We build automatic panel stores and sawing lines for furniture plants. We need an industrial robot arm that palletizes wood panels, complete with its panel gripper and everything that holds it to the floor.

1. Volume: 300 a year.
2. Rating: 120 kg, gripper included, at a reach of 3.5 m from the robot's vertical axis to the centre of its wrist.
3. Panels: one at a time, from 600 x 300 mm to 2,000 x 1,200 mm, weighing up to 40 kg.
4. Working space: it picks up and lays down level panels whose top face is 300 to 1,800 mm above the floor and whose centre is 2.2 to 3.0 m from the robot's axis, in every direction round the robot.
5. It must also tip a panel up to 75 degrees from level, to stand it on edge in a rack.
6. Pace: a half turn with full load at full reach within 3 s, and three panels a minute through two shifts.
7. A panel must come down in the same place within 1 mm.
8. The arm holds its load when the power fails. If the control fails at full speed, the turning, shoulder and elbow movements must still be caught mechanically at the ends of their travel.
9. The air is full of fine wood dust, and the arm gets hosed down: IP65.
10. It stands on a concrete floor. What is fixed to the floor stays within a circle of 2.1 m, and the whole machine weighs no more than 2,200 kg.
11. Our cell provides a separate 400 V drive cabinet, and a vacuum blower with two 60 mm hoses. A 10 mm line with 6 bar air and a 9 mm tool cable come with the hoses, at floor level beside the robot. These services must follow every movement.
12. Other tools must fit: the tool face follows ISO 9409-1-125-6-M10.

# The design

**1. Six axes, with the shoulder at 1,490 mm**

The cups' faces lie 500 mm beyond the wrist centre (215 to the flange, 285 through the gripper). For panels at 300 to 1,800 mm the wrist therefore works at 800 to 2,300 mm.

- A four-axis palletizer with parallel rods is simpler, but it keeps its flange level and cannot tip a panel. Six axes can.
- Reach is 750 mm from the turning axis to the shoulder, a 1,350 mm link arm and a 1,400 mm forearm: 3,500 mm.
- Standing on the floor, the shoulder would be at 590 mm. At the highest stack the reach would be 750 + √(2,750² − 1,710²) = 2,904 mm, short of 3.0 m. A 900 mm pedestal makes it 3,378 mm there and 3,412 mm at the lowest.

The pedestal is a 790 x 12 mm tube with twenty M20 anchors on a 1,120 mm circle. An estimated 49 kN m of tilt pulls 4 x 49 / (20 x 1.12) = 8.8 kN on the worst anchor. Whether the floor holds that depends on its concrete grade and thickness, which the buyer has yet to give.

**2. Taking weight off the shoulder**

Stretched out level, arm and load ask an estimated 11,000 N m of A2. Its drive gives 6,900 N m all day.

A dead counterweight for the 8,400 N m that the cylinder gives would weigh 1,700 kg on a 0.5 m arm, which breaks the mass limit. A cylinder with two 2-litre gas accumulators does it instead. Bore 70 and rod 40 leave 2,592 mm², so 170 bar pulls with 44 kN. With the link arm level the lever is 192 mm: at least 8,400 N m, since the gas has by then been squeezed further.

At A2 +70 the rod has drawn 380 mm. The gas then stands at 170 x (4 / 3.02)^1.4 = 252 bar, and the parts are sized for 270.

**3. What each axis needs and gets**

The load's centre lies about 0.45 m beyond the wrist centre.

| Axis | Needed, N m (A2 to A6: to hold still) | Rated, N m |
|---|---|---|
| A1 | 4,400 effective, 12,500 peak | 5,000, peak 12,500 |
| A2 | stretched out: 11,000 − 8,400 = 2,600 at most; empty and folded back over a level link arm: about 10,400 − 5,000 = 5,400, upward | 6,900 |
| A3 | 120 x 9.81 x 1.85 + about 1,150 = 3,300 | 4,900 |
| A4, A5 | 120 x 9.81 x 0.45 = 530 | 800, 780 |
| A6 | 40 x 9.81 x 0.3 = 120, panel held off centre | 600 |

A1 turns an estimated 4,900 kg m², rotor included. Its peak torque gives 2.55 rad/s², so 180 degrees at 90 deg/s take 2.6 s. Four such accelerations of 0.62 s in 20 s make the effective 4,400 N m.

Cycloidal reducers serve all six joints. Their paired angular-contact bearings are also the joint bearings, with one more in A5's fork; the moment on them is to be confirmed with the supplier. A1 to A3 share one motor size, A4 to A6 another. Each has a brake: on A2, 50 N m x 256 = 12,800 N m; on A3, 50 x 220 = 11,000; on A4 and A5, 14 x 59 x 54 / 28 = 1,590; on A6, 14 x 119 = 1,670. All exceed the holding torques above.

**4. More than a full turn, and still a hard stop**

Serving every direction takes a full turn. With a little overlap that is ±185 degrees, which a fixed stop cannot allow. A 42CrMo4 slider in the base is pushed 58 degrees along a track, and the track's ends stop it 2 degrees beyond the range.

A rubber bumper would throw the arm back. A steel crush tube takes up the energy by folding at an even 90 kN:

- A1: at 90 deg/s 5.4 kJ from the arm and 0.6 kJ from the rotor, against 90 kN x 94 mm = 8.46 kJ. At 105 deg/s they would bring 8.2 kJ and leave only 3% in hand.
- A2 and A3: an estimated 5.6 and 2.8 kJ, against 90 kN x 68 mm = 6.1 kJ.

On A1 the tube's 277 mm radius makes 24.9 kN m. That goes straight from column to base: the reducer's gears stop only the rotor, but its bearings take the 90 kN sideways, which is to be confirmed with the supplier.

**5. Motors kept out of the wrist**

Three 10 kg motors at the wrist would ask 800 N m of A2; further back they ask about 420. Two stand on the forearm's rear face, behind the elbow, and drive through 32 x 2 mm tubes. The third sits inside the forearm's front end. Concentric shafts pass through the hollow A4 reducer, and mitre gears and a toothed belt go on to A5 and A6.

**6. Two 60 mm hoses round a turning column**

The hollow A1 axis has a clear bore of 82 mm at its cable bushes. Two 60 mm hoses side by side need 120, so only the eight motor, data and earth cables go there. Hoses, air line and tool cable lie in a rotary chain round the pedestal, in slatted troughs at floor level and at 630 mm. The column tows its end. A curved hanger with three magnets holds the upper run where the chain's own bend leaves no room for a trough.

From the chain's end one of the two hoses goes on at 44 mm; the reducing joint there is still to be chosen. Along the arm the hoses run free in loops over each joint. Spring retractors of 400 mm stroke take up the wrist's movement.

**7. A deck of many small cups**

A few large cups would miss a 600 x 300 mm panel. Ten planks carry twelve 80 mm cups each, at 94 x 200 mm pitch, so the smallest panel can cover twelve: 12 x 170 N = 2 kN. Check valves close the rest. Planks and both side beams are hollow and carry the vacuum themselves: one beam is fed by the hoses, the other leads to the vacuum switches.

**8. Making, at 300 a year**

- *Sand castings:* base, column, link arm and wrist body in ductile iron; forearm, swing housing and converter cover in A356, the first two because their weight hangs far out. The volume pays for patterns and core boxes, not for dies. Casting asks for draft, walls of 12 to 16 mm in the large pieces and 4 mm of stock on most machined faces.
- *Laser-cut and bent sheet:* trough slats, posts, connector box, hose tray, hood and gripper adapter.
- *Extrusions:* planks and beams, with ribs where screws bite.
- *Turned parts:* wrist plates, shafts and the balancer's round parts.
- *Welded:* pedestal (top plate faced afterwards), troughs, tow arm and drive shafts.
- *Bought:* motors, reducers, bearings, seals, accumulators, chain, buffers, cups and valves.

**9. Assembly and service**

1. Weld and anchor the pedestal; set up troughs and chain.
2. Join column, A1 reducer and base on the bench, then bolt them to the pedestal with eight M24.
3. Fit the A2 reducer, link arm, A1 and A2 motors, then the forearm with its reducer.
4. Build the wrist's gear unit with its two drive shafts and flange it on. Plug the A4 and A5 motors onto the shafts, then fit the A3 motor, whose shaft crosses between them.
5. Add the swing housing, A5 and A6 drives and tool flange.
6. Fit tow arm, counterbalance, boxes, harness, hose tray and gripper. Charge, fill with oil and master the axes.

The A3 motor must come out before the wrist does, and takes its brake with it. The forearm is therefore laid on its end buffer first: A2 goes to −120 and A3 to +155, the drives are locked off, and short pulses to A3's brake let the forearm sink the last 2 degrees. It then points 37 degrees below level, and its own weight keeps it there. That presses with at most 3,300 / 0.25 = 13.2 kN on a buffer that folds at 90. At assembly a hoist lays the forearm down in the same way, and it stays so until the A3 motor is in.

A crash buffer is replaced after a hit.

**10. Check against the brief**

| Target | Verdict |
|---|---|
| 300 a year | the processes chosen suit it; deliveries, among them 1,800 reducers a year, to be confirmed |
| 120 kg at 3.5 m | held still: met by the drive sums; in motion: peak torques of A2 to A6 to be worked out; bearings and castings to be tested |
| Panels to 40 kg | met: about 48 kg left, if the gripper keeps to its estimated 72 |
| 300–1,800 mm high, 2.2–3.0 m out | met: the wrist reaches from 1.9 to 3.37 m at the worst heights |
| Every direction | met: 370 degrees |
| Tip 75 degrees | met: forearm level, A5 at 15 |
| Half turn in 3 s | 2.6 s on estimated inertia; to be tested |
| Three panels a minute | 4,400 of 5,000 N m on A1; the effective torques of A2 and A3 are not summed yet; to be tested |
| Within 1 mm | to be tested |
| Holds its load | arm: met by the brakes; panel: missed, since nothing yet makes sure that the cups keep gripping without the blower |
| Caught at full speed | missed while a drive still pushes: A1, A2 and A3 are caught only with their drives cut off. Even that is to be proved by a drop test; A2 has the least in hand on energy, 8%, and the work of weight and cylinder over its stroke must still be counted; if that takes up the 8%, A2 needs a longer buffer or a lower speed. A3's drive at its 12,000 N m peak and 3,300 N m of weight would add 15,300 x 68 / 250 (the buffer's radius) = 4.2 kJ to its 2.8: 7.0 against 6.1 |
| IP65 | to be tested |
| 2.1 m circle | met: 1.88 m over the post feet |
| 2,200 kg | met: 1,830 kg estimated |
| Services follow every movement | missed: with hoses and gripper on, the controller narrows A4 to A6; panels are handled within that |
| Tool face | met: six M10 on 125 mm, bore 80, pin 10 |

Weak spots still open:

- With this gripper the wrist hoses bend too tightly below A5 0, so the controller keeps A5 at 0 or above.
- A4 and A6 have no mechanical end stops, so the monitor described below must cut their drives too, before the hoses tear.
- Beyond A1 −156 the chain's bend overhangs the lower trough by up to an estimated 171 mm. The trough must grow by that much, or the chain's maker must confirm the overhang.
- The magnets' hold on the chain is untried; a run at 90 deg/s with filled chain must precede release.
- The cylinder base's stud sees 232 MPa at peak pressure, and the load fluctuates. C45 of that thickness yields at about 300 MPa, so the base is 42CrMo4, which yields at about 650.
- One thick spot in the base's flange may feed badly; the first castings will show.
- The base's windows take only narrow fork tines.

**11. Runaway arm, dropped panel**

The model that follows has none of these changes yet. All four hold up its release; the last is the buyer's to answer.

- *Runaway:* a monitor independent of the control must hold A1 to its 90 deg/s, and cut the drives of A1, A2 and A3 ahead of the buffers, and those of A4 and A6 before the hoses tear. How far ahead, and A2's own cap, are to be worked out; both may cost pace.
- *Panel:* a vacuum tank with non-return valves must keep the cups gripping without the blower. A leak test gives its size; its weight comes off the 48 kg.
- *Stud:* a fatigue sum must show whether the cylinder base's M24 stud lasts, and the piston rod's two, which carry at least the same pull through the same 19.6 mm relief; a thicker one needs a larger eye.
- *Hoses:* may A4 to A6 stay narrowed with hoses and gripper on? Full travel needs a new hose run at the wrist.

design.py (build123d, millimetres) builds the pieces and their assembly, and ends with product, the parts list, where each made piece names the folder of its shop programs. Its other words: bodies: what moves as one, the first standing still; joins: how the copies of a body hold; joints: a tree, each at 0 in the pose drawn; stops: copies that meet at the end of a range; loops: pins that close a linkage; couples: gears, screws, belts and cables; followers: pushed along until they touch; cables: drawn only; order: each copy with the way it comes from, and how far; show: about six seconds of the product at work; stands: false if it is held, hung or bolted down; mounted: what a wall, door or bench holds; pushed: stays until it is moved on; yearly: how many are made in a year; spec: the ratings, loads, sizes and flows of such a product; drives: what moves each axis; tools: tool points with their payload; tolerances: datums, sizes and fits that matter, by piece. Part 1 of 8:

FILE: design.py
"""Shelf-mounted six-axis panel robot, 120 kg at 3.5 m, with its pedestal, rotary chain and vacuum gripper.

Each link is drawn with x forward, y to the robot's left and z up, about its own axis.
"""
import math
from bisect import bisect
from functools import cache
from itertools import accumulate
from typing import NamedTuple

from build123d import *


# ---------------------------------------------------------------- axes
A2_X, A2_Z = 750, 590
LINK_L = 1350
FOREARM_L, FOREARM_DROP = 1400, 41
FLANGE_X = 215
POSE = {"A1": 20, "A2": -75, "A3": 123, "A4": 0, "A5": 42, "A6": 70}
# The bare arm's ranges; with hoses and gripper on, the controller keeps A4 to A6 inside what these allow
RANGE = {"A1": (-185, 185), "A2": (-120, 70), "A3": (-120, 155), "A4": (-350, 350), "A5": (-125, 125), "A6": (-350, 350)}
OVERRUN = 2  # degrees from the end of a range to its stop
MASTER_PIN, MASTER_KEY, MASTER_POSE = 8, 12, {"A2": -100, "A3": 110}  # a pin masters A2 and A3 there; a flat key, laid in two slots, the others at 0

# ---------------------------------------------------------------- shop sizes
STOCK = 4  # on cast faces that are machined
DRAFT = 2
LEAD_IN = 0.8
PRESS = 0.04  # interference between two made pieces
SEAT = 0.01  # k5: a ground shaft over its bearing, gear or pulley bore; outer rings slide into H7 seats
SLIP = 0.04  # play of a pilot, off the spigot
SQUEEZE = 1.2  # of a seal, on its diameter
O_RING_PINCH = 0.5
RUN = 0.05  # running gap in bushes and inside bought units
DRILL_POINT = 140
FINE = 1.5  # pitch of plugs, ports and glands
CIRCLIPS = {12: (11.5, 1, 15.5), 35: (33, 1.5, 38.5), 37: (39, 1.5, 32), 47: (49.5, 1.75, 42.5)}  # DIN 471 and 472: groove, thickness, free edge
G_QUARTER = 13.16  # ISO 228 G1/4
PITCH = {3: 0.5, 4: 0.7, 5: 0.8, 6: 1, 8: 1.25, 10: 1.5, 12: 1.75, G_QUARTER: 1.337, 16: 2, 20: 2.5, 24: 3}
TAP_DRILL = {3: 2.5, 4: 3.3, 5: 4.2, 6: 5, 8: 6.8, 10: 8.5, 12: 10.2, G_QUARTER: 11.8, 16: 14, 20: 17.5, 24: 21}
CLEAR = {3: 3.4, 4: 4.5, 5: 5.5, 6: 6.6, 8: 9, 10: 11, 12: 13.5, 16: 17.5, 20: 22, 24: 26}
KEYWAY = {4: (4, 2.5, 1.8), 6: (6, 3.5, 2.8), 10: (8, 5, 3.3)}  # DIN 6885 by width: height, depth in shaft, depth in hub


class Reducer(NamedTuple):
    """A cycloidal reducer; z runs from the carrier's output face into the unit."""
    od: float
    spigot: float
    carrier: float
    thick: float
    flange: tuple  # from, to
    case_bolts: tuple  # circle, count, thread
    out_bolts: tuple
    bore: float
    ratio: float
    kg: float
    face_ring: tuple  # bore and cord of the O-ring in the carrier's face
    spur: tuple = ()  # module, teeth of the sun and of a crank's wheel; the ratio is 1 + RING_PINS x wheel / sun

    def spigot_ring(self):
        return self.spigot + 2 * (O_RING_PINCH - self.face_ring[1]), self.face_ring[1]

    def play(self):
        return SLIP if self.od < 200 else 4 * SLIP


class Motor(NamedTuple):
    """A servomotor; the shaft points to -z from the flange face."""
    square: float
    length: float
    flange: float
    spigot: float
    bolts: tuple  # circle, count, thread
    shaft: tuple  # diameter, length
    key: tuple  # width, length
    journal: tuple  # bore, outside and width of its bearings
    air_gap: tuple  # diameter, length
    cap: float  # height of the cap over the shaft's rear end
    kg: float


# The drives are sized after catalogue units of the same torque
A1_GEAR = Reducer(480, 400, 360, 135, (20, 95), (444, 20, 16), (300, 12, 16), 130, 210, 120, (250, 3), (2, 80, 36))
A2_GEAR = Reducer(410, 345, 310, 135, (40, 80), (378, 16, 16), (250, 12, 16), 60, 256, 102, (205, 3), (2, 16, 68))
A3_GEAR = Reducer(330, 280, 250, 130, (40, 70), (306, 16, 12), (196, 12, 16), 56, 220, 57, (155, 3), (1.5, 20, 73))
WRIST_GEAR = Reducer(190, 156, 140, 70, (30, 50), (174, 12, 8), (116, 6, 12), 48, 59, 11, (95, 2))
A6_GEAR = Reducer(170, 136, 120, 55, (19, 37), (154, 12, 8), (100, 12, 8), 30, 119, 7, (60, 2))
MAIN_MOTOR = Motor(190, 300, 18, 180, (215, 4, 12), (32, 58), (10, 40), (35, 72, 17), (104, 120), 6, 26)  # IEC 60072 flange FF215
WRIST_MOTOR = Motor(126, 225, 12, 110, (145, 4, 8), (19, 40), (6, 25), (20, 47, 14), (68, 90), 20, 10)
SPIGOT_H = 4
PILOT_H = 5
RING_PINS, A1_POCKETS = 60, 45
INPUT_D, INPUT_HOLE, INPUT_SEAL, INPUT_NOSE = 45, 51, (45, 62, 8), 23  # the teeth are cut on a solid nose beyond the motor's shaft
A1_PINION, A1_WHEEL, CENTRE_WHEEL = 20, 150, (141, 161)  # teeth of A1's first stage; where its wheel lies, from the carrier's face
CENTRE_BEARING, CENTRE_SEAT, CENTRE_SHOULDER = (120, 150, 16), 13, 128

# ---------------------------------------------------------------- pedestal and chain guide
PEDESTAL_H, PEDESTAL_D, PEDESTAL_WALL = 900, 790, 12
FLOOR_PLATE_D, FLOOR_PLATE_T, PLATE_OPENING = 1220, 25, 640
TOP_PLATE_D, TOP_PLATE_T = 930, 28
TOP_PLATE_RIM = (560, 610, 30)  # bore, diameter and thickness of the ring that is clamped while the rest is faced
ANCHORS = (1120, 20, 20)
TROUGH_R, TROUGH_LIP, SLAT_T, SLAT_W, SLAT_STEP = (525, 835), 90, 5, (38, 62), 6
RAIL, RAIL_WALL, RAIL_R = 50, 3, 680
LOWER_TROUGH, UPPER_TROUGH = (82, 262), (-42, 84)  # degrees from +x
UPPER_FLOOR, FUNNEL_SLATS, FUNNEL_ANGLE = 630, 4, 55
POST_T, POST_W, POST_R, POST_FOOT, POST_ANGLES = 8, 50, 810, 100, (-40, 20, 62)
POST_SPLICE, POST_SCREWS_Z = (185, 255), (205, 235)
LUG_ANGLES, LUG_R = (106, 160, 232), 570
CHAIN_R, CHAIN_H, CHAIN_PLATE, CHAIN_PITCH = (555, 795), 80, 14, 88
CHAIN_ENDS, CHAIN_TURN = (72, 70), 174  # fixed end, towed end, and where the bend begins
CHAIN_PIN, CHAIN_BRACKET_T, CHAIN_END_GAP = 24, 8, 14  # the gap is that of the towed link over the slats
HANGER_W, HANGER_T, HANGER_STRUT = 70, 12, (40, 3)  # it turns with the column, over the chain's upper run; its strut: square, wall
MAGNET, MAGNET_STUD, MAGNET_GAP, MAGNET_LINKS = (66, 8.5), (8, 12), 1, (2, 6, 10)  # the links that hang on them, counted from the towed end
GUIDE_DISC_D, GUIDE_DISC_LINK = 170, -7  # its link stays clear of the floor when A1 is at its stop

# ---------------------------------------------------------------- base
BASE_H, BASE_FLATS, BASE_D, BASE_FLANGE_T, BASE_WALL, BASE_DECK = 225, 830, 916, 32, 16, 32
BASE_ROWS = [(0, 392, 132, 222, 338), (175, 285, 112, 115, 316), (BASE_H + PILOT_H - 2, 222, 92, 92, 222)]  # z and two corners of a quarter
BASE_BLENDS = (40, 16)  # at the shoulder and at the flange
FOOT_CIRCLE, FOOT_SPREAD, FOOT_THREAD, FOOT_PIN = 850, 11, 24, (20, 40)
FORK_WINDOW = [(170, 92), (268, 92), (222, 168), (128, 168)]
FORK_SOLE = (-278, -186, 18)  # from, to, thickness: it keeps a tine off the cables that pass under it
TOWER_X, TOWER_W, TOWER_H, TOWER_WINDOW = (-385, -262), 350, 295, (220, 150)
BOX_W, BOX_Z, BOX_DEPTH, BOX_T = 270, (48, 286), (170, 60), 2
BOX_FRAME, BOX_OPENING, BOX_SCREWS, BULKHEAD_INLET = (336, 254, 5), (262, 222), (154, 100), (0, 35)
SLIDER_R, SLIDER_Z, SLIDER_PLAY, SLIDER_LEAD = 284, 252, 0.5, 22  # A1's trailing stop, which is pushed so many degrees ahead of the dog
SLIDER_SWING = RANGE["A1"][1] + OVERRUN + SLIDER_LEAD - 180
SLIDER_W, SLIDER_ARC, SLIDER_FOOT_H, SLIDER_LUG = 60, 8, 30, (26, 50, 118)
SLIDER_BED, BED_BORE, TOWER_ROOF = (-345, -205, 236), 494, 30  # the bed: from, to, underside
BED_ENDS = (-296, -196, 404)  # from, to, width of what backs the track's ends
KEEPER_X, KEEPER_BORE, KEEPER_T, KEEPER_SCREWS_R, KEEPER_STEP = (-363, -250), 585, 15, 332, 12.5
CABLE_TUBE_D, CABLE_TUBE_WALL, CABLE_TUBE_SEAT, CABLE_TUBE_L = 110, 5, 24, 240
TUBE_SEAL, TUBE_BUSH = (CABLE_TUBE_D, 130, 12), (82, 114, 14, 7)  # the bush: bore, bead across and high, length in its seat
BASE_CLAMP, BASE_CLAMP_X, BASE_CLAMP_PITCH, TWIST_LOOP = (30, 180, 28), -225, 18, (150, 480)  # the cables hang in the pedestal in a loop so wide and deep
SUMP_D, SUMP_DEPTH, DRAIN_R, DRAIN_Y, DRAIN_Z = 170, 3, 75, -276, 209

# ---------------------------------------------------------------- column
# x, bottom, top, right, left, fullness
COLUMN_ROWS = [(-275, 405, 620, -164, 164, 3.3), (-70, 384, 643, -179, 208, 3.8), (30, 376, 660, -182, 226, 4), (160, 376, 690, -178, 224, 4),
               (300, 381, 742, -150, 198, 4.5), (470, 385, 792, -118, 160, 5), (630, 379, 810, -112, 128, 5), (965, 375, 805, -110, 108, 5)]
COLUMN_WALL, NOSE_R, NOSE_BORE, COLUMN_BLEND = 15, 215, 320, 25
COLUMN_FOOT = BASE_H + A1_GEAR.flange[1]
COLUMN_FLOOR = (392, 414)
A1_MOTOR_X, A1_MOTOR_Z = A1_GEAR.spur[0] * (A1_PINION + A1_WHEEL) / 2, 455  # both motors stand so far out that their shafts end short of the mesh
A2_MOTOR_Y, A2_WALL_Y, MOTOR_WALL, OIL_PLUG_R = 25, -14, 26, 113
TUBE_BOSS, TOP_CLAMP, TOP_CLAMP_Z, TOP_CLAMP_POSTS = (180, 432), (116, 25), 475, [(0, -80), (0, 80)]  # diameters with top or thickness
WELL_DRAIN, WELL_DRAINS = 16, [(395, 0), (A2_X, 45)]
SADDLE = [(330, 775), (150, 665), (-60, 495), (-205, 575), (-205, 860), (330, 860)]
SADDLE_WELL = [(-190, -70), (-90, -128), (318, -128), (318, 135), (140, 186), (-40, 160), (-190, 70)]
PIVOT_X, PIVOT_BOSS_D = -280, 124
TOW_PAD = (400, -150, 470)
REAR_PAD_X, REAR_PAD_Z = -320, 470
STOP_R, STOP_Y, STOP_SPLAY, A3_MASTER_R = 250, -172, 23, 210  # of A2 and A3
LUG_ROOTS, LUG_TIP = {"A2": 224, "A3": 197}, 288  # radii between which the buffers' lugs stand
DOG_R, DOG_Z, DOG_FRONT, DOG_CHEEK, DOG_SLOT = 277, 345, 309, 45, 32  # the dog of A1's stop: two cheeks, slotted for the slider's lug
A1_BUFFER_L, A1_BUFFER_STROKE, A1_BUFFER_END, A1_BUFFER_EAR = 150, 94, (68, 52, 8), (34, 24, 3)  # it lies between the cheeks
GAUGE_AT, GAUGE_EYE = (-40, NOSE_R - 4), 33
FLANK_AT, FLANK_PITCH, LEVEL_ANGLE, LEVEL_Z = (105, 224, 572), 50, 142, 380

# ---------------------------------------------------------------- link arm
LINK_FACE, LINK_PARTING, HUB_BACK, ELBOW_BACK, LINK_WALL = -180, -212, -230, -210, 12
LINK_ROWS = [(-205, -205, 205, -350, -186, 4.5), (20, -204, 204, -358, -186, 4.5), (200, -184, 184, -368, -184, 5), (400, -152, 152, -366, -178, 6), (650, -131, 131, -358, -174, 6.5),
             (900, -126, 126, -350, -176, 6.5), (1130, -142, 142, -342, -183, 5.5), (1335, -165, 165, -334, -186, 4.5), (1515, -165, 165, -330, -186, 4.5)]
SCOOP_X, SCOOP_R, SCOOP_LEAN = -135, 295, 20
LUG_Z, LUG_D = 195, 120
ELBOW_OPENING, ELBOW_COVER_D, ELBOW_COVER_Y = 252, 292, -338
HATCH_X, HATCH_OPENING, HATCH_COVER_D, HATCH_Y = 370, 120, 164, -372
BULKHEAD_T, COVER_T, GROMMET_D = 3, 5, 70
POWER_D, RESOLVER_D, DATA_D, AIR_D, EARTH_D, SUPPLY_D, CONDUIT_D = {MAIN_MOTOR: 14, WRIST_MOTOR: 11}, 7, 9, (10, 6), 6, 28, 56
IN_BUNDLE = {"A3": ((7, 7), (0, 17)), "A4": ((7, -7), (17, 0)), "A5": ((-7, -7), (0, -17)), "A6": ((-7, 7), (-17, 0))}  # motor cable, resolver cable
EARTH_SPOT = (-15, -15)
CLEAT, CLEATS_Z, CLEAT_ANGLE, IN_CLEAT = (30, 76, 44), (650, 380), -8, {SUPPLY_D: 0, DATA_D: -24, EARTH_D: 23}
IN_TUBE = {"earth": (6, -38), "A3": (22, -30), "A4": (36, -17), "A2": (38, 0), "A6": (20, 0), "data": (-20, 0), "A5": (36, 17), "A1": (22, 30)}  # in the clamp over A1
BUFFER_D, BUFFER_H, BUFFER_STROKE, BUFFER_STUD, BUFFER_WALL, BUFFER_KN = 50, 105, 68, (12, 16), 3, 90  # a steel tube that folds up at an even force
HORN_W, A2_HORN_ARC, HORN_Y, HORN_BACKING = 56, 14, -126, 160
CONDUIT_SOCKET, ELBOW_FLANGE, ELBOW_FLANGE_T, ELBOW_SCREWS = 28, 116, 6, (40, 92)  # of the three elbow glands
COLUMN_ELBOW, LINK_ELBOW = (50, 90), (80, 45)  # radius and angle: the first keeps the conduit above the base's plugs, the others face along the link arm

# ---------------------------------------------------------------- forearm
FOREARM_REAR, FOREARM_FRONT, FOREARM_D, FOREARM_BORE, FOREARM_WALL = -195, 950, 244, 200, 13
FOREARM_ROWS = [(FOREARM_REAR - STOCK, -205, 150, -100, 100, 5), (-100, -207, 168, -106, 112, 4.5), (0, -202, 174, -106, 116, 4), (150, -190, 152, -108, 116, 3.5),
                (300, -175, 108, -112, 115, 2.8), (460, -162, 81, -116, 116, 2.3), (700, -161, 79, -120, 120, 2), (FOREARM_FRONT + STOCK, -164, 82, -122, 122, 2)]
A3_MOTOR_Y, A3_RECESS_D, SHAFT_ALLEY = 45, 262, 24
TRAY_PADS, TRAY_PAD_Z, TRAY_PAD_Y = (-150, 210), 180, 45
WRIST_BOLTS = (222, 8, 10)
SIDE_PAD, SIDE_PAD_AT, SIDE_BOSS_Y, SIDE_BOSSES = (90, 56), (385, 117, -88), 114, [(860, 18), (895, 18)]
A6_LEAD_X, A6_LEADS, CABLE_BUSH_COLLAR, LEAD_CLIP_X, LEAD_CLIP = 860, (21, -21), 80, 640, (16, 62, 20)

# ---------------------------------------------------------------- counterbalance
BALANCER_Y, BALANCER_FACE = -280, -258
PIN_D, PIN_SEAT, PIN_COLLAR, PIN_BEARING, RETAINER_T, PIN_SCREW = 50, 56, 59, (50, 80, 40), 10, 16
EYE_R, EYE_NECK, EYE_NECK_W, STUD, STUD_L = 60, 95, 56, 24, 34
BASE_SHOULDER, LOCK_NUT_H, VENT_R = 113, 12, 30  # the barrel is turned on its stud until the accumulators stand upright, and a nut locks it
BORE, BARREL_D, BARREL_SPAN, BARREL_THREAD, PLUG_L = 70, 90, (127, 585), (76, 2), 24
ROD_D, ROD_L, PISTON_L, ROD_GUIDE, ROD_WIPER = 40, 545, 40, (40, 50, 34), (40, 50, 5)
GLAND_W, GLAND_T, GLAND_BOLTS, PISTON_RING = 92, 10, (84, 4, 10), (19, 4)
HEAD_Z, HEAD_T, HEAD_R, HEAD_ARM_R = 575, 56, 62, 34
PORT_R, PORT_LEAN = 132, 18  # the lower accumulator stands outboard
ACCUMULATOR_D, ACCUMULATOR_L = 150, 310
CHARGE_BAR, WORKING_BAR = 170, 270  # with the link arm upright, and after a quick move to the end of A2's range
# Piston, eyes and cylinder base are drawn up to 430 N m with thread locker; a set screw locks each stud
ROD_FLATS, ROD_FLATS_Z, COLLAR_FLATS, SPANNER_HOLES, SET_SCREW, RELIEF = (36, 24), ROD_L - 20, (80, 11), (46, 4, 8), (8, 16), (19.6, 6, 2)  # the relief: diameter, width, corner

# ---------------------------------------------------------------- wrist, x from the wrist centre
SHAFT_OFFSET, SPUR_MODULE, PINION_TEETH, WHEEL_TEETH, WHEEL_W, BACKLASH = 82, 2, 28, 54, 18, 0.08
WRIST_X = FOREARM_FRONT - FOREARM_L
MOTOR_PLATE_T, GEAR_ROOM, GEAR_CASE_L, SKIRT_L, WRIST_BOLT_SEAT = 25, 85, 115, 156, 60
GEAR_CASE_X = WRIST_X + MOTOR_PLATE_T
A4_X = GEAR_CASE_X + GEAR_CASE_L
WHEEL_X = {"A4": -372, "A5": -396}
PINION_END_X, PINION_BEARING, TUBE_BEARING, NECK_BEARING, CROSS_BEARING, CHEEK_BEARING = -500, (20, 42, 12), (25, 37, 7), (25, 47, 12), (12, 28, 8), (75, 95, 10)
PINION_SEAL, COUPLING_SEAL, CROSS_SEAL = (20, 30, 7), (35, 47, 7), (15, 24, 7)
CROSS_SHIM, A5_SHIM, A6_SHIM, A5_SPACER, END_FLOAT = (12.1, 17, 1), (25.1, 35, 0.5), (10.1, 16, 0.5), (25, 30, 20), 0.1
DRIVE_TUBE_D, DRIVE_TUBE_WALL, HUB_L, HUB_COLLAR, HUB_SPIGOT = 32, 2, 30, 6, 30
COUPLING_D, COUPLING_GAP, PLUG_TEETH, PLUG_NOSE, SOCKET_CONE = 40, 2, (16, 1.5), 26, (36, 7)  # teeth and module; the cone's mouth and depth
A5_TUBE_D, A5_TUBE_BORE, A6_SHAFT_D, A6_NEEDLES, NEEDLE_SEAT_L = 28, 14, 12, (12.03, 16, 10), 40  # the needles' bore is that of the cup when it is pressed in
COUPLING_X, COUPLING_SHOULDER, COUPLING_BEARING, COUPLING_BEARING_Z = (-450, -398), 38, (35, 47, 7), 13
GEAR_ROOM_D, PLATE_SPIGOT_H, PLATE_SCREWS = 140, 3, (86, 150)
TONGUE_R, TONGUE_Y, TONGUE_CAVITY, CHEEK_Y = 76, 45, 92, 50
NECK_ROWS = [(-228, -66, 66, -56, 56, 2.6), (-195, -60, 60, -44, 44, 3.2), (-140, -53, 53, -42, 42, 3.5), (-55, -47, 47, -41, 41, 3.5)]
LEFT_CHEEK_R, RIGHT_CHEEK_R, BELT_FACE_Y, BELT_COVER_H = 101, (90, 47), -72, 23
CROSS_X, CARTRIDGE_D, CARTRIDGE_BOLTS, CARTRIDGE_SPAN, CARTRIDGE_WELL = 112, 46, (57, 4, 5), (-20, 12), 7
EARED_FLANGE, EAR_HOLES, PULLEY_ROOM = (70, 47, 4), [(0, -30), (0, 30)], (50, 72)  # the outer cartridge's flange: diameter, across its flats, thickness
PULLEY_TEETH, BELT_PITCH, BELT_W, BELT_BACK, PULLEY_Y, PULLEY_W, PULLEY_FLANGE = 28, 5, 20, 1.7, -59, 26, (48, 2)
ROLLER_D, ROLLER_AT, ROLLER_THROW, ROLLER_HUB = 36, (46, 24), 3, 17  # the eccentric takes the belt's way from 368 to 372
BELT_ROOM, BELT_FLOOR_Y, CHEEK_SHOULDER, CHEEK_RIM, PULLER_R = 150, -60, 4, 6, 58
A5_BUFFER, A5_BUFFER_STUD, A5_BUFFER_AT = (25, 9), (6, 10), (-135, 48)
A6_HOUSING_R, CARRIER_WELL, TOOL_WELL = 92, 17, 9
TOOL_D, TOOL_T, TOOL_BOLTS, TOOL_BORE, TOOL_RECESS, TOOL_PIN = 160, 18, (125, 6, 10), 80, 8, 10  # ISO 9409-1-125-6-M10


class Bevel(NamedTuple):
    """A mitre gear; z runs back from the apex."""
    module: float
    teeth: int
    face: float
    bore: float
    key: float
    hub: float
    span: tuple


A5_BEVEL = Bevel(2.5, 24, 10, TUBE_BEARING[0], 6, 38, (25, 41))
A6_BEVEL = Bevel(2, 20, 8, A6_SHAFT_D, 4, 20, (11, 24))
A6_DRIVE_BEVEL = A6_BEVEL._replace(bore=10)

# ---------------------------------------------------------------- boxes and hose package
CONVERTER_SIZE, CONVERTER_Z, CONVERTER_PLATE_T, BOARD_SIZE, BOARD_T, BOARD_DROP, STANDOFF_H = (170, 170, 90), 415, 6, (150, 90), 1.6, 36, 10
CONVERTER_FLANGE, CONVERTER_WALL, CONVERTER_ROOF, GASKET = (236, 200, 10), 6, 10, (190, 2, 1.6)  # the gasket: size, free and fitted thickness
TOW_T, TOW_W, TOW_HEAD_W, TOW_TRAIL, TOW_BOOM, TOW_BOOM_Z = 12, 100, 150, 444, (60, 4, 515), 410  # the boom: square, wall, length
HOSE_D, CLAMP_D, CLAMP_W, CLAMP_H, CLAMP_ARM_L, BRACKET_T = 60, 88, 44, 50, 100, 12
GUIDE_BORE, RETRACTOR_L, RETRACTOR_H = 66, 490, 60  # the hoses slide through their guides; each retractor pays out 400
FEED_HOSE_D, FEED_SPOT, DATA_SPOT, AIR_SPOT = 44, (62, 0), (102, -6), (102, 6)  # from the main hose, in a package clamp
TRAY_X, TRAY_Y, TRAY_T, TRAY_RAIL, TRAY_LIP = (-205, 645), (-105, 355), 3, (50, 25), 36
HOOD_RIDGE, HOOD_NOSE, HOOD_TAIL = (40, 390), (630, 348), (-210, 280)
HOOD_RETRACTOR = (60, 170)  # on the roof, from the middle of its ridge
HOOD_CLAMP = (290, -205)  # likewise; the hoses come to it from the front, where the link arm never stands
TRAY_RETRACTORS, HARNESS_CLAMPS = [(100, -60), (100, 42)], [(400, -70), (60, 175)]
STAY_PAD = (880, 96)
STAY_GUIDES = [(1185, 150, 1), (1130, 320, -1), (1270, 400, 1)]  # x, z, side
VALVE_ISLAND = (330, 255)
DISTRIBUTOR, DISTRIBUTOR_FOOT = (100, 142, 140), (150, 90, 10)
HOSE_SOCKET, FEED_SOCKET, LINE_EYE = (315, RETRACTOR_H), (250, 112), (240, RETRACTOR_H)  # y, and height over the tray

# ---------------------------------------------------------------- gripper, from the tool flange
ADAPTER_L, ADAPTER_H, ADAPTER_T, BOSS_SHANK = 440, 128, 10, 25
CROSS_BEAM, CROSS_BEAMS_Y = (50, 50, 1060), (-570, -190, 190, 570)  # width, height, length
DECK = (1140, 1870)
CENTRE_BEAM, SIDE_BEAM, SIDE_BEAM_X, CENTRE_RIBS = (230, 45, DECK[1] - 20), (70, 45, DECK[1] - 20), 280, (-75, 75)
PLANK, PLANKS, PROFILE_WALL, PROFILE_RIB, CAP_T = (70, 30, DECK[0]), 10, 1.6, (19, 9), 3
BEAM_RIB_T, SCREW_CHANNEL, VACUUM_X, VACUUM_INLET = 12, 16, 21, 22
CUP_D, CUP_H, CUPS, CUP_PITCH = 80, 32, 12, 94
PORT_BLOCK, PORT_Y, BLOCK_FOOT = (70, 80, 90), 770, 45
PIPE_X, PIPE_START, PIPE_R, PIPE_END = -370, 330, 130, 90
DUCT_X, DUCT, DUCT_T, TIE_BAR_X = -490, (70, 170, 1220), 1.5, 440


# ================================================================ faces, seats and holes
UP, DOWN, LEFT, RIGHT, FRONT, REAR = (0, 0, 1), (0, 0, -1), (0, 1, 0), (0, -1, 0), (1, 0, 0), (-1, 0, 0)
CENTRE = ((0, 0),)
STANDING = (Align.CENTER, Align.CENTER, Align.MIN)


def facing(way, x=0, y=0, z=0):
    """The plane at that point that looks the given way."""
    return Plane((x, y, z), x_dir=LEFT if way[0] else FRONT, z_dir=way)


def polar(r, degrees):
    return r * math.cos(math.radians(degrees)), r * math.sin(math.radians(degrees))


def circle_of(bolts):
    """The holes of a bolt circle, straddling the x axis."""
    return [polar(bolts[0] / 2, (k + 0.5) * 360 / bolts[1]) for k in range(bolts[1])]


def corners(w, h):
    return [(-w / 2, -h / 2), (w / 2, -h / 2), (w / 2, h / 2), (-w / 2, h / 2)]


class Seat(NamedTuple):
    """A round milled face or recess: from `rise` above the face to `depth` below it. `cored`: the opening that is there before."""
    name: str
    face: Plane
    d: float
    depth: float = 0
    rise: float = 0
    cored: float = 0
    fit: bool = False
    at: tuple = CENTRE

    def profile(self):
        r = self.d / 2
        mouth = [(r, -LEAD_IN), (r + LEAD_IN, 0)] if self.fit else [(r, self.rise)]
        return [(0, -self.depth), (r, -self.depth), *mouth, (0, self.rise)]


class Holes(NamedTuple):
    """Holes in a face: drilled, tapped, reamed, bored or flat-bottomed."""
    name: str
    face: Plane
    kind: str
    d: float
    depth: float
    at: tuple = CENTRE
    rise: float = 0
    tip: float = DRILL_POINT
    fine: bool = False
    spare: float = 2  # drilled beyond the reamer

    def pitch(self):
        return FINE if self.fine else PITCH.get(self.d)

    def drill(self):
        """Diameter and full depth of the drill that goes first."""
        if self.kind == "tap":
            return self.d - FINE if self.fine else TAP_DRILL[self.d], self.depth + 2 * self.pitch()
        return {"ream": (self.d - 0.3, self.depth + self.spare), "bore": (round(self.d) - 0.5, self.depth)}.get(self.kind, (self.d, self.depth))

    def point(self):
        return 0 if self.kind in ("flat", "bore") else self.drill()[0] / 2 / math.tan(math.radians(self.tip / 2))

    def profile(self):
        (d, depth), r = self.drill(), self.d / 2
        core = [(d / 2, -depth), (d / 2, -self.depth)] if depth > self.depth else [(d / 2, -depth)] * (self.kind == "ream")
        mouth = [(r, -LEAD_IN), (r + LEAD_IN, 0)] if self.kind in ("ream", "bore") and not self.rise else [(r, self.rise)]
        return [(0, -depth - self.point()), *core, (r, -self.depth), *mouth, (0, self.rise)]


class Flat(NamedTuple):
    """A milled rectangle with round corners, from `rise` above the face to `depth` below it."""
    name: str
    face: Plane
    size: tuple
    radius: float
    depth: float = 0
    rise: float = 0
    at: tuple = CENTRE


class Pocket(NamedTuple):
    """A milled recess of any outline, so wide and deep."""
    name: str
    face: Plane
    shape: Face
    width: float
    depth: float
    at: tuple = CENTRE


def arc_slot(radius, degrees, width):
    """A round-ended slot about the origin, whose middle lies on -x."""
    with BuildSketch() as sketch:
        SlotArc(Edge.make_circle(radius, start_angle=180 - degrees / 2, end_angle=180 + degrees / 2), width)
    return sketch.sketch.face()


def plug_seat(face, depth=30, rise=3 * STOCK):
    """Spot face and M16 x 1.5 thread for a DIN 908 plug."""
    return [Seat("plug seat", face, 31, rise=rise), Holes("plug thread", face, "tap", 16, depth, fine=True)]


def earth_points(face, at):
    """A bright face and an M6 thread for each earth lug, whose barrel points to -x."""
    return [Seat("seats of the earth lugs", face, 40, rise=3, at=[(x - 9, y) for x, y in at]), Holes("earth threads", face, "tap", 6, 17, at)]


def master_slot(face, length, depth, across=False, rise=0):
    """One of the two slots that take the mastering key when an axis stands at zero."""
    return Flat("mastering slot", face, (MASTER_KEY, length) if across else (length, MASTER_KEY), MASTER_KEY / 2 - 0.5, depth, rise)


def turned(profile, relief=None):
    """The solid that a half section of (radius, z) points sweeps about z; the corners in a thread's relief are rounded."""
    with BuildPart() as part:
        with BuildSketch(Plane.XZ) as half:
            Polygon(*profile, align=None)
            if relief:
                fillet([v for v in half.vertices() if math.isclose(2 * v.X, relief[0])], relief[2])
        revolve(axis=Axis.Z)
    return part.part


def machine(features):
    """Cuts seats and holes from the part being built."""
    for feature in features:
        if isinstance(feature, Flat):
            cutter = Solid.extrude(Pos(0, 0, -feature.depth) * outline(corners(*feature.size), feature.radius), (0, 0, feature.depth + feature.rise))
        elif isinstance(feature, Pocket):
            cutter = Solid.extrude(feature.shape, (0, 0, -feature.depth))
        else:
            cutter = turned(feature.profile())
        add([feature.face.location * Pos(*point) * cutter for point in feature.at], mode=Mode.SUBTRACT, clean=False)


def boss(face, d, length, draft=DRAFT, edge=0):
    """A drafted round boss whose top, d across, is the face; a negative draft gives a recess."""
    r = d / 2
    with BuildPart() as part:
        with BuildSketch(Plane.XZ) as half:
            Polygon((0, -length), (r + length * math.tan(math.radians(draft)), -length), (r, 0), (0, 0), align=None)
            if edge:
                fillet(half.vertices().group_by(Axis.Y)[-1].sort_by(Axis.X)[-1], edge)
        revolve(axis=Axis.Z)
    return face.location * part.part


def outline(points, radius=0):
    """A polygon with rounded corners."""
    area = sum(a[0] * b[1] - b[0] * a[1] for a, b in zip(points, [*points[1:], points[0]]))
    with BuildSketch() as sketch:
        Polygon(*(points if area > 0 else points[::-1]), align=None)
        if radius:
            fillet(sketch.vertices(), radius)
    return sketch.sketch.face()


def pad(x, z, length, height, width, radius=10):
    """A cast pad across the parting y = 0, drafted to both sides."""
    lean = width * math.tan(math.radians(DRAFT))
    with BuildPart() as part:
        loft([facing(RIGHT, x, y, z) * outline(corners(length - less, height - less), radius - less / 2) for y, less in ((-width / 2, lean), (0, 0), (width / 2, lean))], ruled=True)
    return part.part


# ================================================================ sculpted bodies
def section(x, bottom, top, right, left, n, parting, slope):
    """The outline across x; n: 2 an ellipse, 6 nearly square. Both halves lean in from the parting by slope."""
    z, half, edges = (bottom + top) / 2, (top - bottom) / 2, []
    turns = [k * math.pi / 400 for k in range(401)]
    rise = [abs(math.sin(t)) ** (2 / n) if 0 < k < 400 else 0 for k, t in enumerate(turns)]
    for wide in (left - parting, right - parting):
        lean = min(slope * abs(wide), 0.6 * half)
        fine = [Vector(x, parting + wide * r, z + (half - lean * r) * math.copysign(abs(math.cos(t)) ** (2 / n), math.cos(t))) for t, r in zip(turns, rise)]
        run = [0, *accumulate((b - a).length for a, b in zip(fine, fine[1:]))]
        spots = [(bisect(run, s := run[-1] * k / 12) - 1, s) for k in range(1, 12)]
        points = [fine[0], *(fine[i] + (fine[i + 1] - fine[i]) * ((s - run[i]) / (run[i + 1] - run[i])) for i, s in spots), fine[-1]]
        ways = [Vector(0, way * wide, -lean).normalized() * (run[-1] / 12) for way in (1, -1)]
        edges.append(Edge.make_spline(points, ways, parameters=list(range(13)), scale=False))
    return Wire(edges)


def barrel(row, radius, parting):
    """Rows that close an end as a barrel about y."""
    x, bottom, top, right, left, n = row
    z, rows = (bottom + top) / 2, []
    for f in (0.12, 0.2, 0.3, 0.4, 0.5, 0.6, 0.7, 0.8, 0.87, 0.93, 0.97, 0.99, 1):
        wide = 1 - (1 - f) ** 4 * 1.3
        rows.append((x + radius * (1 - math.sqrt(1 - f * f)), z + (bottom - z) * f, z + (top - z) * f, parting + (right - parting) * wide, parting + (left - parting) * wide, n))
    return rows


def even(rows, count):
    """Rows at even steps, on curves that pass through the given ones and never overshoot them."""
    steps = [math.hypot(b[0] - a[0], max(abs(v - u) for u, v in zip(a[1:5], b[1:5]))) for a, b in zip(rows, rows[1:])]
    rates = [[(v - u) / h for u, v in zip(a, b)] for a, b, h in zip(rows, rows[1:], steps)]
    slopes = [rates[0], *([2 * p * q / (p + q) if p * q > 0 else 0 for p, q in zip(a, b)] for a, b in zip(rates, rates[1:])), rates[-1]]
    out = []
    for i in range(count):
        s, k = i * sum(steps) / (count - 1), 0
        while k < len(steps) - 1 and s > steps[k]:
            s, k = s - steps[k], k + 1
        t, h = s / steps[k], steps[k]
        out.append([(1 + 2 * t) * (1 - t) ** 2 * a + t * (1 - t) ** 2 * h * p + t * t * (3 - 2 * t) * b + t * t * (t - 1) * h * q for a, b, p, q in zip(rows[k], rows[k + 1], slopes[k], slopes[k + 1])])
    return out


def core_section(x, bottom, top, right, left, n):
    """Twelve corners on the same outline, for a core box with flat faces."""
    spots = [[math.copysign(abs(v) ** (2 / n), v) for v in polar(1, 15 + 30 * k)] for k in range(12)]
    return Wire.make_polygon([(x, (left + right + (left - right) * u) / 2, (top + bottom + (top - bottom) * v) / 2) for u, v in spots])


def body(rows, wall=0, start=0, end=0, parting=0, flats=False):
    """A smooth solid along x through the rows, with barrels of radius start and end; with a wall, the room inside it."""
    rows = [(x, bottom + wall, top - wall, right + wall, left - wall, n) for x, bottom, top, right, left, n in rows]
    first, last = (rows[0][0] + wall, *rows[0][1:]), (rows[-1][0] - wall, *rows[-1][1:])
    rows = even([*(barrel(first, start - wall, parting) if start else [first]), *rows[1:-1], *(barrel(last, wall - end, parting)[::-1] if end else [last])], 14 if flats else 36)
    if flats:
        return Solid.make_loft([core_section(*row) for row in rows], ruled=True)
    near = [(rows[max(k - 1, 0)], rows[min(k + 1, len(rows) - 1)]) for k in range(len(rows))]
    steep = [min(math.hypot(1, max(abs(b[1] - a[1]), abs(b[2] - a[2])) / (b[0] - a[0])), 4) for a, b in near]
    return Solid.make_loft([section(*row, parting, math.tan(math.radians(1.5)) * s) for row, s in zip(rows, steep)])


# ================================================================ sheet metal
class Panel(NamedTuple):
    """A flat of a sheet piece. Points run anticlockwise as (x, y) or (x, y, radius); holes are (x, y, d); folds are (edge, angle, panel).
    A folded panel's first edge lies on the bend."""
    points: list
    holes: tuple = ()
    folds: tuple = ()
    windows: tuple = ()

    def face(self):
        with BuildSketch() as sketch:
            Polygon(*(p[:2] for p in self.points), align=None)
            for x, y, radius in (p for p in self.points if len(p) == 3):
                fillet(sketch.vertices().sort_by_distance((x, y, 0))[0], radius)
            for x, y, d in self.holes:
                with Locations((x, y)):
                    Circle(d / 2, mode=Mode.SUBTRACT)
            for window in self.windows:
                add(outline(window, 4), mode=Mode.SUBTRACT)
        return sketch.sketch.face()

    def hinge(self, edge):
        """Where the next panel would lie before bending, and the edge's length."""
        a, b = (Vector(self.points[k % len(self.points)][:2]) for k in (edge, edge + 1))
        return Plane(b, x_dir=a - b, z_dir=UP).location, (a - b).length


class Sheet(NamedTuple):
    """A sheet piece; it is bent to an inside radius of `radius` thicknesses."""
    t: float
    panel: Panel
    plane: Plane = Plane.XY
    radius: float = 1


def lip(width, height, holes=(), folds=(), radius=0):
    tips = [(width, height, radius), (0, height, radius)] if radius else [(width, height), (0, height)]
    return Panel([(0, 0), (width, 0), *tips], holes, folds)


def fold_up(sheet, panel=None, place=None):
    """Adds a sheet's panels and bends to the part being built."""
    panel, place, r = panel or sheet.panel, place or sheet.plane.location, sheet.radius * sheet.t
    extrude(place * panel.face(), sheet.t, Plane(place).z_dir)
    for edge, angle, flange in panel.folds:
        hinge, length = panel.hinge(edge)
        centre = sheet.t + r if angle > 0 else -r
        rim = place * hinge * Face(Wire.make_polygon([(0, 0, 0), (length, 0, 0), (length, 0, sheet.t), (0, 0, sheet.t)]))
        pivot = place * hinge * Pos(0, 0, centre)
        revolve(rim, Axis(pivot.position, Plane(pivot).x_dir * angle), abs(angle))
        fold_up(sheet, flange, pivot * Rot(angle, 0, 0) * Pos(0, 0, -centre))


# ================================================================ shafts and teeth
def stepped(*steps, bore=0, edge=LEAD_IN):
    """Half section of a shaft from z, d, z, d, ..., z, with both ends chamfered."""
    zs, rs = steps[::2], [d / 2 for d in steps[1::2]]
    side = [(r, z) for r, a, b in zip(rs, zs, zs[1:]) for z in (a, b)]
    return [(bore / 2, zs[0]), (rs[0] - edge, zs[0]), (rs[0], zs[0] + edge), *side[1:-1], (rs[-1], zs[-1] - edge), (rs[-1] - edge, zs[-1]), (bore / 2, zs[-1])]


def grooved(profile, d, start):
    """A shaft's half section with a circlip's groove near its far end."""
    (groove, t, _), r = CIRCLIPS[d], profile[-3][0]
    return [*profile[:-3], (r, start), (groove / 2, start), (groove / 2, start + t + 0.1), (r, start + t + 0.1), *profile[-3:]]


def sleeve(bore, d, start, end):
    return turned([(bore / 2, start), (d / 2, start), (d / 2, end), (bore / 2, end)])


class Keyseat(NamedTuple):
    """A DIN 6885 key and its seat, on the +x side of a shaft along z. A square-ended key (form B) bears over its whole length."""
    shaft: float
    width: float
    length: float
    z: float
    square: bool = False

    def place(self):
        return Plane((self.shaft / 2 - KEYWAY[self.width][1], 0, self.z), x_dir=UP, z_dir=FRONT).location

    def key(self):
        return self.place() * make_key(self.width, self.length, self.square)

    def overall(self):
        return self.length + self.width * self.square

    def slot(self):
        return self.place() * make_key(self.width, self.overall())


def keyway(bore, width, start, end, play=0):
    """The slot that is broached in a hub, toward +x."""
    return Solid.make_box(bore / 2 + KEYWAY[width][2], width + play, end - start, Plane((0, -(width + play) / 2, start)))


def flank(module, teeth, backlash=BACKLASH):
    """An involute flank from root to tip: radius, and degrees from the tooth's middle."""
    pitch, pressure = module * teeth / 2, math.radians(20)
    base, root = pitch * math.cos(pressure), pitch - 1.25 * module

    def half(r):
        roll = math.acos(min(base / r, 1))
        return math.degrees((math.pi * module / 2 - backlash) / 2 / pitch + math.tan(pressure) - pressure - math.tan(roll) + roll)

    low = max(base, root)
    return [(r, half(r)) for r in [root] * (root < base) + [low, (low + pitch + module) / 2, pitch + module]]


def spur_outline(teeth, module=SPUR_MODULE):
    *foot, low, middle, tip = flank(module, teeth)
    root, step = (foot or [low])[0], 360 / teeth
    with BuildSketch() as sketch:
        with BuildLine():
            for a in (k * step for k in range(teeth)):
                for side in (-1, 1):
                    ThreePointArc(*(polar(r, a + side * half) for r, half in (low, middle, tip)))
                    if foot:
                        Line(*(polar(r, a + side * half) for r, half in (root, low)))
                ThreePointArc(*(polar(tip[0], a + side * tip[1]) for side in (-1, 0, 1)))
                Line(polar(root[0], a + root[1]), polar(root[0], a + step - root[1]))
        make_face()
    return sketch.sketch.face()


def teardrop(r0, r1, length):
    """The outline round a circle at the origin and one further along x."""
    a = math.degrees(math.acos((r0 - r1) / length))
    far = Vector(length, 0)
    with BuildSketch() as sketch:
        with BuildLine():
            ThreePointArc(polar(r0, a), (-r0, 0), polar(r0, -a))
            Line(polar(r0, -a), far + polar(r1, -a))
            ThreePointArc(far + polar(r1, -a), far + (r1, 0), far + polar(r1, a))
            Line(far + polar(r1, a), polar(r0, a))
        make_face()
    return sketch.sketch.face()


# ================================================================ standard parts
CAP_HEAD = {3: (5.5, 2.5), 4: (7, 3), 5: (8.5, 4), 6: (10, 5), 8: (13, 6), 10: (16, 8), 12: (18, 10), 16: (24, 14)}  # ISO 4762: head, key
CLINCH = {4: (5.4, 7.9), 5: (6.4, 8.7)}  # self-clinching nuts: shank, body
M24_FLATS, M24_HEAD, M24_WASHER, M8_WASHER = 36, 15, (25, 44, 4), (8.4, 16, 1.6)


@cache
def make_screw(d, length):
    head, key = CAP_HEAD[d]
    with BuildPart() as screw:
        add(turned(stepped(-length, d, 0, head, d, edge=0.6)))
        with BuildSketch(Plane.XY.offset(d)):
            RegularPolygon(key / 2, 6, major_radius=False)
        extrude(amount=-0.55 * d, mode=Mode.SUBTRACT)
    return screw.part


def make_set_screw(d, length):
    with BuildPart() as screw:
        add(turned(stepped(-length, d, 0)))
        with BuildSketch():
            RegularPolygon(d / 4, 6, major_radius=False)
        extrude(amount=-5, mode=Mode.SUBTRACT)
    return screw.part


def make_foot_bolt():
    with BuildPart() as bolt:
        with BuildSketch():
            RegularPolygon(M24_FLATS / 2, 6, major_radius=False)
        extrude(amount=M24_HEAD)
        add(sleeve(0, FOOT_THREAD, -90, 0))
    return bolt.part


def make_nut(d, flats, height):
    with BuildPart() as nut:
        with BuildSketch():
            RegularPolygon(flats / 2, 6, major_radius=False)
            Circle(d / 2, mode=Mode.SUBTRACT)
        extrude(amount=height)
    return nut.part


def make_floor_anchor(grip):
    """Bonded anchor bolt with washer and nut, drawn down to the floor only."""
    with BuildPart() as anchor:
        add(turned(stepped(-grip, ANCHORS[2], 0, 37, 3, ANCHORS[2], 24)))
        with BuildSketch(Plane.XY.offset(3)):
            RegularPolygon(15, 6, major_radius=False)
        extrude(amount=17)
    return anchor.part


@cache
def make_ring(bore, d, width):
    """A washer, bush or plain ring."""
    with BuildPart() as ring:
        Cylinder(d / 2, width, align=STANDING)
        Hole(bore / 2)
    return ring.part


def make_bearing(bore, d, width):
    track, groove = (bore + share * (d - bore) for share in (0.32, 0.2))
    with BuildPart() as inner:
        add(make_ring(bore, track, width))
        add(sleeve(groove, d, width / 3 - RUN, 2 * width / 3 + RUN), mode=Mode.SUBTRACT)
    with BuildPart() as outer:
        add([make_ring(track + 2 * RUN, d, width), sleeve(groove + 2 * RUN, d, width / 3, 2 * width / 3)])
    return inner.part, outer.part


def make_shaft_seal(bore, d, width):
    """A lip seal, drawn free: its lip stands into the shaft."""
    with BuildPart() as seal:
        add(sleeve(max(bore - SQUEEZE, 0.96 * bore), d, 0, width))
        add(sleeve(bore + 2, d - 3, 2, width), mode=Mode.SUBTRACT)
    return seal.part


@cache
def make_o_ring(bore, cord):
    with BuildPart() as ring:
        Torus((bore + cord) / 2, cord / 2)
    return ring.part


def make_circlip(d):
    """Its lugs are left off."""
    groove, t, edge = CIRCLIPS[d]
    with BuildPart() as circlip:
        add(sleeve(min(groove, edge), max(groove, edge), 0, t))
        with Locations((0, d / 2)):
            Box(d / 4, d, 4 * t, mode=Mode.SUBTRACT)
    return circlip.part


def make_clinch_nut(d):
    with BuildPart() as nut:
        add(sleeve(d, CLINCH[d][0], -0.9, 0))
        add(sleeve(d, CLINCH[d][1], 0, 2))
    return nut.part


def make_dowel(d, length):
    with BuildPart() as dowel:
        Cylinder(d / 2, length, align=STANDING)
        chamfer(dowel.edges().filter_by(GeomType.CIRCLE), LEAD_IN)
    return dowel.part

def make_locating_pin(d, length, diamond=False):
    """Its lower half is pressed in; the head of a diamond pin is relieved toward +x and -x."""
    with BuildPart() as pin:
        add(turned(stepped(-length / 2, d + PRESS, 0, d - SLIP, length / 2)))
        if diamond:
            with BuildSketch():
                Circle(d)
                Polygon((0.4 * d, 0), (0, 0.7 * d), (-0.4 * d, 0), (0, -0.7 * d), mode=Mode.SUBTRACT)
            extrude(amount=length, mode=Mode.SUBTRACT)
    return pin.part


@cache
def make_key(width, length, square=False):
    with BuildPart() as key:
        with BuildSketch():
            (Rectangle if square else SlotOverall)(length, width)
        extrude(amount=KEYWAY[width][0])
    return key.part


def make_screw_plug(d):
    with BuildPart() as plug:
        add(turned(stepped(-12, d, 0, d + 5, 4)))
        with BuildSketch(Plane.XY.offset(4)):
            RegularPolygon(d / 4, 6, major_radius=False)
        extrude(amount=-7, mode=Mode.SUBTRACT)
    return plug.part


def make_zero_gauge():
    """Guides the mastering pin toward the link arm; it is set and locked by its nut when the robot is first measured."""
    with BuildPart() as gauge:
        add(turned(stepped(-12, 16, 14, 56, 52, edge=3)))
        add(make_nut(15, 24, 13))
        with Locations(facing(LEFT, z=GAUGE_EYE)):
            Hole(MASTER_PIN / 2)
    return gauge.part


def make_buffer(d, height, stud):
    with BuildPart() as buffer:
        add(turned(stepped(-stud[1], stud[0], 0, d, height, edge=1)))
    return buffer.part


def make_crash_buffer():
    """A crush tube between a foot and a polyurethane-faced cap; it is renewed after a hit. One solid."""
    with BuildPart() as buffer:
        add(make_buffer(BUFFER_D, BUFFER_H, BUFFER_STUD))
        add(sleeve(0, BUFFER_D - 2 * BUFFER_WALL, 6, BUFFER_H - 8), mode=Mode.SUBTRACT)
        with Locations((0, 0, BUFFER_H)):
            Hole(BUFFER_WALL, 8)  # vent
    return buffer.part


def make_a1_buffer():
    """The same tube along y between two faced end plates. Struck at one end, it bears on the dog with the other, and the struck plate's slotted ear slips off its screw."""
    (w, h, t), (ear_l, ear_h, ear_t), end = A1_BUFFER_END, A1_BUFFER_EAR, A1_BUFFER_L / 2
    with BuildPart() as buffer:
        with BuildSketch(Plane.XZ):
            Circle(BUFFER_D / 2)
            Circle(BUFFER_D / 2 - BUFFER_WALL, mode=Mode.SUBTRACT)
        extrude(amount=end - t, both=True)
        for side in (-1, 1):
            with Locations((0, side * (end - t / 2))):
                Box(w, t, h)
            with Locations(((w + ear_t) / 2, side * (end - t + ear_l / 2))):
                Box(ear_t, ear_l, ear_h)
            with BuildSketch(Plane.YZ.offset(w / 2)), Locations((side * (A1_BUFFER_SCREWS_Y + ear_l / 2), 0)):
                SlotCenterToCenter(ear_l, CLEAR[6])
            extrude(amount=ear_t, mode=Mode.SUBTRACT)
        with Locations(facing(DOWN, z=-BUFFER_D / 2)):
            Hole(BUFFER_WALL, 2 * BUFFER_WALL)  # vent
    return buffer.part


def make_breather():
    with BuildPart() as breather:
        add(turned(stepped(-5, 5, 0, 9, 8)))
    return breather.part


def make_grommet(hole, sheet, cables):
    """A split grommet that grips each of the cables, given as x, y, d."""
    with BuildPart() as grommet:
        add(turned(stepped(-3, hole + 3, 0, hole, sheet, hole + 8, sheet + 4, edge=1)))
        for x, y, d in cables:
            with Locations((x, y)):
                Hole(d / 2)
    return grommet.part


def make_cable_bush(cables):
    with BuildPart() as bush:
        add(turned(stepped(-10, GROMMET_D + SQUEEZE, 0, CABLE_BUSH_COLLAR, 3, edge=1)))
        for x, y, d in cables:
            with Locations((x, y)):
                Hole(d / 2)
    return bush.part


def elbow_mouth(bend, angle):
    """Where an elbow gland's socket begins; z runs along the conduit."""
    return Pos(-bend) * Rot(0, -angle, 0) * Pos(bend)


def make_conduit_elbow(cables, bend, angle):
    """A gland that bends toward -x. It holds the conduit in a swivel, and each cable in a sealing insert that takes its pull."""
    d = HOSE_D + 14
    with BuildPart() as elbow:
        with BuildSketch():
            Circle(d / 2)
            Circle(CONDUIT_D / 2, mode=Mode.SUBTRACT)
        revolve(axis=Axis((-bend, 0, 0), RIGHT), revolution_arc=angle)
        add(elbow_mouth(bend, angle) * sleeve(HOSE_D, d, 0, CONDUIT_SOCKET))
        add(turned(stepped(-8, GROMMET_D - 0.5, 0, ELBOW_FLANGE, ELBOW_FLANGE_T, edge=2)))
        with Locations(corners(*ELBOW_SCREWS)):
            Hole(CLEAR[5] / 2)
        for x, y, size in cables:
            with Locations((x, y)):
                Cylinder(size / 2, 20, mode=Mode.SUBTRACT)
    return elbow.part


def make_lead_clip(size, screws, cables):
    """A split block that grips cables side by side; they run along x."""
    with BuildPart() as clip:
        Box(*size, align=STANDING)
        with Locations(*screws):
            Hole(CLEAR[6] / 2)
        for _, y, d in cables:
            with Locations(facing(FRONT, 0, y, size[2] / 2)):
                Hole(d / 2)
    return clip.part


def make_top_clamp(cables):
    """A split disc that carries the cables hanging through A1, and holds the end of the data cable's conduit."""
    d, t = TOP_CLAMP
    with BuildPart() as clamp:
        with BuildSketch():
            Circle(d / 2)
            SlotCenterToCenter(2 * TOP_CLAMP_POSTS[1][1], 30, rotation=90)
            with Locations(TOP_CLAMP_POSTS):
                Circle(CLEAR[6] / 2, mode=Mode.SUBTRACT)
            for x, y, size in cables:
                with Locations((x, y)):
                    Circle(size / 2, mode=Mode.SUBTRACT)
        extrude(amount=t)
        add(Pos(*IN_TUBE["data"]) * sleeve(0, CONDUIT_D, 10, t), mode=Mode.SUBTRACT)
    return clamp.part


def make_tube_bush():
    """A beaded bush that keeps cables off a tube's edge."""
    bore, d, bead, length = TUBE_BUSH
    with BuildPart() as bush:
        add(turned(stepped(-length, CABLE_TUBE_D - 2 * CABLE_TUBE_WALL, 0, d, bead, bore=bore)))
        inner, outer = bush.edges().filter_by(GeomType.CIRCLE).group_by(SortBy.RADIUS)[0].sort_by(Axis.Z)
        fillet([inner, outer], length)
    return bush.part


def make_cable_gland():
    with BuildPart() as gland:
        add(turned(stepped(-8, 16, 6, 21, 25, edge=1)))
        with BuildSketch():
            RegularPolygon(9.5, 6, major_radius=False)
        extrude(amount=3.5)
        Hole(DATA_D / 2)
    return gland.part


def make_box_vent():
    with BuildPart() as vent:
        add(turned(stepped(-CONVERTER_WALL, 16, 0, 21, 14, edge=1)))
        with BuildSketch():
            RegularPolygon(11, 6, major_radius=False)
        extrude(amount=5)
    return vent.part


def make_cable_cleat():
    """It stands on the pedestal's wall; the cables run along x."""
    with BuildPart() as cleat:
        with BuildSketch(Plane.YZ), Locations((0, CLEAT[2] / 2 - 6)):
            RectangleRounded(CLEAT[1], CLEAT[2] + 12, 8)
            with Locations((0, 6 - CLEAT[2] / 2 - PEDESTAL_D / 2)):
                Circle(PEDESTAL_D / 2, mode=Mode.SUBTRACT)
            for d, y in IN_CLEAT.items():
                with Locations((y, 6)):
                    Circle(d / 2, mode=Mode.SUBTRACT)
        extrude(amount=CLEAT[0] / 2, both=True)
    return cleat.part


def make_earth_lug():
    with BuildPart() as lug:
        with BuildSketch(), Locations((6, 0)):
            SlotOverall(24, 12)
        extrude(amount=1.5)
        with Locations(facing(FRONT, 18, 0, 4.5)):
            Cylinder(4, 12)
        Hole(CLEAR[6] / 2)
    return lug.part


@cache
def make_hose_clamp(bore=HOSE_D, height=CLAMP_H):
    """Split polyamide clamp on an M12 stud, or with a wider bore a guide; the hose runs along x."""
    with BuildPart() as clamp:
        add(turned(stepped(-BRACKET_T, 12, 0, 38, height - 35)))
        add(facing(FRONT, z=height).location * turned(stepped(-CLAMP_W / 2, CLAMP_D, CLAMP_W / 2, bore=bore, edge=5)))
        with Locations((0, 0, height + CLAMP_D / 2)):  # catch
            Box(CLAMP_W - 14, 22, 16)
    return clamp.part


def make_hose_retractor():
    """A hose clamp on a carriage, which a spring in the rail draws back from the guide at the far end; it is drawn at rest and as one solid."""
    with BuildPart() as retractor:
        add(make_hose_clamp(HOSE_D, RETRACTOR_H))
        add(Pos(RETRACTOR_L) * make_hose_clamp(GUIDE_BORE, RETRACTOR_H))
        with Locations((RETRACTOR_L / 2, 0, 20)):  # rail
            Box(RETRACTOR_L + 50, 34, 12)
        with Locations((14, 0, 21)):  # carriage
            Box(70, 48, 16)
    return retractor.part
